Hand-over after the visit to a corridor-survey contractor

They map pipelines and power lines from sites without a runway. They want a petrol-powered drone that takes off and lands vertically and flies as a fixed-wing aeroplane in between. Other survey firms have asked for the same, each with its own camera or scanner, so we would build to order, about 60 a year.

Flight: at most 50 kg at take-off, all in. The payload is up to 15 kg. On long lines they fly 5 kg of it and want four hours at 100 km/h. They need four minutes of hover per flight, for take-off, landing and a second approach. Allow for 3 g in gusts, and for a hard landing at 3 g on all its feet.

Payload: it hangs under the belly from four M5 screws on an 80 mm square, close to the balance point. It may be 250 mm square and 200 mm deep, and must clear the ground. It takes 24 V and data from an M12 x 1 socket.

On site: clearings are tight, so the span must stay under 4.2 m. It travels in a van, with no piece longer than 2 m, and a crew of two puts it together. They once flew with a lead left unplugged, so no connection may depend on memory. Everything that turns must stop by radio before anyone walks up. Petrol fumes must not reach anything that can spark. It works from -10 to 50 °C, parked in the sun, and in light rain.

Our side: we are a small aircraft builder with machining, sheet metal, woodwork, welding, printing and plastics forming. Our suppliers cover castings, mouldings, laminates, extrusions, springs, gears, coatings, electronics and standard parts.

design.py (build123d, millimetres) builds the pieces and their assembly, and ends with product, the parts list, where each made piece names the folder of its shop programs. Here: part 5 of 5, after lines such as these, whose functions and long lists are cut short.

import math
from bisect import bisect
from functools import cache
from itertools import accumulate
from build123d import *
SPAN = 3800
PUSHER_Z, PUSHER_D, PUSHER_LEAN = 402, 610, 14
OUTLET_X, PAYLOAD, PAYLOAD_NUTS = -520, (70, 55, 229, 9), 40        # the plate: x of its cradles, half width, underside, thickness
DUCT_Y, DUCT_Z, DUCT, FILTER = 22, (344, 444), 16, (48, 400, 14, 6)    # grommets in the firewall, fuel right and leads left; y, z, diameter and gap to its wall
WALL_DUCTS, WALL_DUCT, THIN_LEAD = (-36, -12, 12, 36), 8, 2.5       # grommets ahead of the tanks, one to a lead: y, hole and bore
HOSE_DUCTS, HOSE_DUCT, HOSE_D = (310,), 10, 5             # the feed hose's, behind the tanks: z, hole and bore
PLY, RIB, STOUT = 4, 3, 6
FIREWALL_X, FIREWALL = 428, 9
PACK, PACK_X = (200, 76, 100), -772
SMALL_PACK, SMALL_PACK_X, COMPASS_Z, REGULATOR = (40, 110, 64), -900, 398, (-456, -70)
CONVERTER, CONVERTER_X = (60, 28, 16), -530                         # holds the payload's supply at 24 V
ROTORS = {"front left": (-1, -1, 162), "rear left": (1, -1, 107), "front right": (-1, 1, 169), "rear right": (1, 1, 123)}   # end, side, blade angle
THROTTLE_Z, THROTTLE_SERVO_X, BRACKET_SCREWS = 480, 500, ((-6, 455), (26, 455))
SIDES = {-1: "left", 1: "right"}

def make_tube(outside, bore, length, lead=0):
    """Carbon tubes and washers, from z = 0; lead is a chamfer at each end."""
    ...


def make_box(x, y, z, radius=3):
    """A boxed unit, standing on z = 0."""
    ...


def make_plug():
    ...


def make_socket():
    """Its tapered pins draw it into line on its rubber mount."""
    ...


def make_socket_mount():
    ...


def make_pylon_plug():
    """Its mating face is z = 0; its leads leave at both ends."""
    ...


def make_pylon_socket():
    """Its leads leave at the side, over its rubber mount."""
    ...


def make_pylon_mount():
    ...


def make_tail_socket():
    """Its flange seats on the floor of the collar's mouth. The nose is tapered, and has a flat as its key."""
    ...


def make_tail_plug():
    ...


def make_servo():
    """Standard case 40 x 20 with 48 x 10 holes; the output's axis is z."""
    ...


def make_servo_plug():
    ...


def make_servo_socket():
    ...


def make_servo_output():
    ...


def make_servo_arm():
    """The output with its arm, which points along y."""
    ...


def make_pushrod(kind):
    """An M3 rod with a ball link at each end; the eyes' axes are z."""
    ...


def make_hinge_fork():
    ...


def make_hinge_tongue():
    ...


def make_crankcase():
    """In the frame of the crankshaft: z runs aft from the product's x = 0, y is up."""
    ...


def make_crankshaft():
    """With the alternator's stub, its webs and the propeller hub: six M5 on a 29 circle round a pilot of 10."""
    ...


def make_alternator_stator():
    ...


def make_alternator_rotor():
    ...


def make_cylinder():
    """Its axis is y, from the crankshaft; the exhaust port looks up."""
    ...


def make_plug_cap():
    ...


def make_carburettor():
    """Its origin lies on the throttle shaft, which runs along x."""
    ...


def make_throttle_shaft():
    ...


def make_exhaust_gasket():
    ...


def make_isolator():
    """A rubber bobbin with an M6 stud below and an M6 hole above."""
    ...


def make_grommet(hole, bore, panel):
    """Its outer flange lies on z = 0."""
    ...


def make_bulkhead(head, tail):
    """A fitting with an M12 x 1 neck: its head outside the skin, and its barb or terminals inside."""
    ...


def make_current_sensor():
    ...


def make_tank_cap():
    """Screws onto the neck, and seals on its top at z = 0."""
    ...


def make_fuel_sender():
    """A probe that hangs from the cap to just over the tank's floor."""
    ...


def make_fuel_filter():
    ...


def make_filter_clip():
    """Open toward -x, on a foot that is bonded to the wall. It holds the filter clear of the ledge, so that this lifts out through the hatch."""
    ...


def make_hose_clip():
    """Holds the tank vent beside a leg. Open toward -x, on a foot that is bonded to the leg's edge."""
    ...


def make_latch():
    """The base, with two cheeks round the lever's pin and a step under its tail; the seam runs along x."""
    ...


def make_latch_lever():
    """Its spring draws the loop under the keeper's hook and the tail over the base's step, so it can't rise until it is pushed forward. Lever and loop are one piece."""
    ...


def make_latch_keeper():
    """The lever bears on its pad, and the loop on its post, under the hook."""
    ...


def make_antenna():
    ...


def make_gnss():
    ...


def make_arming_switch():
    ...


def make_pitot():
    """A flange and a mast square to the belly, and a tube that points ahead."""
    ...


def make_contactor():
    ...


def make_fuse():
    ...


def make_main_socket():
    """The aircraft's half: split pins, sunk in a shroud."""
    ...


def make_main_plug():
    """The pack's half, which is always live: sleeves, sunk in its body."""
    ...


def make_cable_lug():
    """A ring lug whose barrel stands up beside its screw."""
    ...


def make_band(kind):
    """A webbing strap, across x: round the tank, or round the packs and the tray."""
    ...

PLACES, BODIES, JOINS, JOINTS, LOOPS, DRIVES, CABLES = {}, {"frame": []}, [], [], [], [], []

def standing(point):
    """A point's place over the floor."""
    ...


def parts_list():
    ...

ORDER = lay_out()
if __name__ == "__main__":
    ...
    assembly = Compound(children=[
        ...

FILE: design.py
        *[place * make_crankcase() for place in PLACES["Crankcase"]],  # Crankcase
        *[place * make_crankshaft() for place in PLACES["Crankshaft"]],  # Crankshaft
        *[place * make_alternator_stator() for place in PLACES["Alternator stator"]],  # Alternator stator
        *[place * make_alternator_rotor() for place in PLACES["Alternator rotor"]],  # Alternator rotor
        *[place * make_cylinder() for place in PLACES["Cylinder"]],  # Cylinder
        *[place * make_plug_cap() for place in PLACES["Plug cap"]],  # Plug cap
        *[place * make_box(50, 50, THROTTLE_Z - PUSHER_Z - 54.5, 5) for place in PLACES["Reed block"]],  # Reed block
        *[place * make_carburettor() for place in PLACES["Carburettor"]],  # Carburettor
        *[place * make_throttle_shaft() for place in PLACES["Throttle shaft"]],  # Throttle shaft
        *[place * make_exhaust_gasket() for place in PLACES["Exhaust gasket"]],  # Exhaust gasket
        *[place * make_isolator() for place in PLACES["Isolator"]],  # Isolator
        *[place * make_box(64, 44, 24) for place in PLACES["Ignition unit"]],  # Ignition unit
        *[place * make_servo() for place in PLACES["Servo"]],  # Servo
        *[place * make_servo_arm() for place in PLACES["Servo arm"]],  # Servo arm
        *[place * make_servo() for place in PLACES["Throttle servo"]],  # Throttle servo
        *[place * make_servo_output() for place in PLACES["Throttle servo output"]],  # Throttle servo output
        *[place * make_pushrod("aileron") for place in PLACES["Aileron pushrod"]],  # Aileron pushrod
        *[place * make_pushrod("elevator") for place in PLACES["Elevator pushrod"]],  # Elevator pushrod
        *[place * make_pushrod("rudder") for place in PLACES["Rudder pushrod"]],  # Rudder pushrod
        *[place * make_hinge_fork() for place in PLACES["Hinge fork"]],  # Hinge fork
        *[place * make_hinge_tongue() for place in PLACES["Hinge tongue"]],  # Hinge tongue
        *[place * make_plug() for place in PLACES["Plug"]],  # Plug
        *[place * make_socket() for place in PLACES["Socket"]],  # Socket
        *[place * make_socket_mount() for place in PLACES["Socket mount"]],  # Socket mount
        *[place * make_pylon_plug() for place in PLACES["Pylon plug"]],  # Pylon plug
        *[place * make_pylon_socket() for place in PLACES["Pylon socket"]],  # Pylon socket
        *[place * make_pylon_mount() for place in PLACES["Pylon mount"]],  # Pylon mount
        *[place * make_servo_plug() for place in PLACES["Servo plug"]],  # Servo plug
        *[place * make_servo_socket() for place in PLACES["Servo socket"]],  # Servo socket
        *[place * make_tail_plug() for place in PLACES["Tail plug"]],  # Tail plug
        *[place * make_tail_socket() for place in PLACES["Tail socket"]],  # Tail socket
        *[place * make_main_plug() for place in PLACES["Main plug"]],  # Main plug
        *[place * make_main_socket() for place in PLACES["Main socket"]],  # Main socket
        *[place * make_fuse() for place in PLACES["Lift fuse"]],  # Lift fuse
        *[place * make_cable_lug() for place in PLACES["Cable lug"]],  # Cable lug
        *[place * make_contactor() for place in PLACES["Contactor"]],  # Contactor
        *[place * make_current_sensor() for place in PLACES["Current sensor"]],  # Current sensor
        *[place * make_box(*PACK, 6) for place in PLACES["Lift pack"]],  # Lift pack
        *[place * make_box(*SMALL_PACK, 5) for place in PLACES["Avionics pack"]],  # Avionics pack
        *[place * make_band("tank") for place in PLACES["Tank strap"]],  # Tank strap
        *[place * make_band("pack") for place in PLACES["Pack strap"]],  # Pack strap
        *[place * make_band("small") for place in PLACES["Small strap"]],  # Small strap
        *[place * make_box(94, 44, 25, 5) for place in PLACES["Autopilot"]],  # Autopilot
        *[place * make_tube(10, 4, 8) for place in PLACES["Damper"]],  # Damper
        *[place * make_box(64, 42, 18) for place in PLACES["Data radio"]],  # Data radio
        *[place * make_box(62, 40, 14) for place in PLACES["Alternator regulator"]],  # Alternator regulator
        *[place * make_box(*CONVERTER) for place in PLACES["Payload converter"]],  # Payload converter
        *[place * make_fuel_sender() for place in PLACES["Fuel sender"]],  # Fuel sender
        *[place * make_box(24, 24, 8) for place in PLACES["Compass"]],  # Compass
        *[place * make_antenna() for place in PLACES["Antenna"]],  # Antenna
        *[place * make_gnss() for place in PLACES["GNSS receiver"]],  # GNSS receiver
        *[place * make_arming_switch() for place in PLACES["Arming switch"]],  # Arming switch
        *[place * make_bulkhead(3, 8) for place in PLACES["Ignition switch"]],  # Ignition switch
        *[place * make_bulkhead(7, 9) for place in PLACES["Payload socket"]],  # Payload socket

        *[place * make_pitot() for place in PLACES["Airspeed probe"]],  # Airspeed probe
        *[place * make_latch() for place in PLACES["Latch"]],  # Latch
        *[place * make_latch_lever() for place in PLACES["Latch lever"]],  # Latch lever
        *[place * make_latch_keeper() for place in PLACES["Latch keeper"]],  # Latch keeper
        *[place * make_grommet(24, 6, 2.2) for place in PLACES["Grommet"]],  # Grommet
        *[place * make_grommet(DUCT, 10, FIREWALL) for place in PLACES["Firewall grommet"]],  # Firewall grommet
        *[place * make_grommet(WALL_DUCT, THIN_LEAD, PLY) for place in PLACES["Wall grommet"]],  # Wall grommet
        *[place * make_grommet(HOSE_DUCT, HOSE_D, STOUT) for place in PLACES["Hose grommet"]],  # Hose grommet
        *[place * make_grommet(7, 2.5, 1.7) for place in PLACES["Lead grommet"]],  # Lead grommet
        *[place * make_filter_clip() for place in PLACES["Filter clip"]],  # Filter clip
        *[place * make_hose_clip() for place in PLACES["Hose clip"]],  # Hose clip
        *[place * make_grommet(HOSE_DUCT, HOSE_D, 1.7) for place in PLACES["Vent hose grommet"]],  # Vent hose grommet
        *[place * make_bulkhead(1, 5) for place in PLACES["Filler valve"]],  # Filler valve
        *[place * make_tank_cap() for place in PLACES["Tank cap"]],  # Tank cap
        *[place * make_fuel_filter() for place in PLACES["Fuel filter"]],  # Fuel filter
    ])
    ROTOR_JOINTS = {name + " rotor": -end * side for name, (end, side, _) in ROTORS.items()}
    spin = lambda turns: {joint: 360 * turns * way for joint, way in ROTOR_JOINTS.items()}
    steer = lambda roll, pitch, yaw: {f"{word} {kind}": angle for s, word in SIDES.items() for kind, angle in (("aileron", s * roll), ("elevator", pitch), ("rudder", yaw))}
    product = {
        "name": "VF50P petrol-electric VTOL survey aircraft",
        "yearly": 60,
        "pieces": parts_list(),
        "bodies": BODIES,
        "joins": JOINS,
        "joints": JOINTS,
        "loops": LOOPS,
        "drives": DRIVES,
        "tools": [{"on": "Payload plate-1", "at": standing((0, 0, PAYLOAD[2])), "payload_kg": 15}],     # four M5 on an 80 square
        "balances": True,
        # Screws in metal take medium thread-locker; wing knobs and boom, fin and collar screws, which are undone for transport, have a nylon patch. Hoses are wired on their barbs.
        # Lift rail, 44.4 V, 220 A in hover and 500 A for seconds: each of two packs through 25 mm2 leads, its anti-spark plug and 200 A fuse to the contactor, then the bus bars;
        #   a 25 mm2 pair, its return through a Hall sensor, along each gallery and through the wing's root and conduit to the pylon's plug; from there a 10 mm2 pair (125 A)
        #   runs to each 180 A controller. Nothing else draws on these packs, so the sensors count all that they give.
        #   No brakes or encoders: the controllers sense and brake the windings.
        # Avionics rail, about 71 W: the engine's 120 W alternator through its 26 V regulator, a 7 A fuse and a diode. With the engine idling or stopped, the 22.2 V 133 Wh pack
        #   takes over through a 15 A fuse and a second diode, for 1.7 hours.
        #   On the power board each branch has its own fuse: six surface servos (1 A each, stalled), payload (4 A, ahead of the converter that gives it 24 V 2 A), coil, ignition switch,
        #   5 V (autopilot, GNSS, compass, radio, sensors; held up while another fuse blows) and 8 V (ignition and throttle servo, each behind a further fuse).
        # Signals: autopilot to the board and the payload socket; a 10-core lead to each wing root for two controllers and three servos; three cores and a plug to each servo;
        #   crank pickup to the ignition. The autopilot reads the lift rail's current and voltage, the avionics rail's voltage, fuel level and engine speed.
        #   It also reads the sensing pins of both lift packs' plugs and, over the data lead, the payload's bridged pin, and refuses take-off while any is open.
        # Stop: the arming switch feeds the contactor's coil and the ignition switch the ignition's opto-coupler, so the engine is started with the rotors dead.
        #   The autopilot holds the return of each, so either is cut by radio before anyone comes near. The ignition is cut in its plus lead, so the speed lead's screen can't keep it alive.
        # Fuel: weighted pickups, caps, filter, carburettor; a fill hose from the valve in the pod's side; a vent from the front tank, through the belly and down the left rear leg.
        # The tank bay holds every fuel joint inside the pod, and no power lead or contact. Two frames, the wing beams and the gallery floors close it, on fillets of epoxy;
        #   it is aired through two cowls in the belly, and each of its cells has a drain. Sheathed leads, such as a motor's three phases, are drawn as one cable each
        "cables": CABLES,
        "order": ORDER,
        "show": [{"move": steer(18, 22, 22), "seconds": 0.6}, {"move": steer(-18, -22, -22), "seconds": 0.9},
                 {"move": {**steer(0, 0, 0), **spin(4), "throttle": -30, "pusher": 360}, "seconds": 1.6, "steady": True},
                 {"move": {**spin(7), "throttle": 35, "pusher": 1800}, "seconds": 1.5, "steady": True},
                 {"move": {**steer(12, -10, 10), "pusher": 3600}, "seconds": 1.4, "steady": True}],
        "spec": {"size": [None, SPAN, None], "grams": 30000, "volts": 44.4},    # an estimate from its take-off mass, payload and fuel
    }
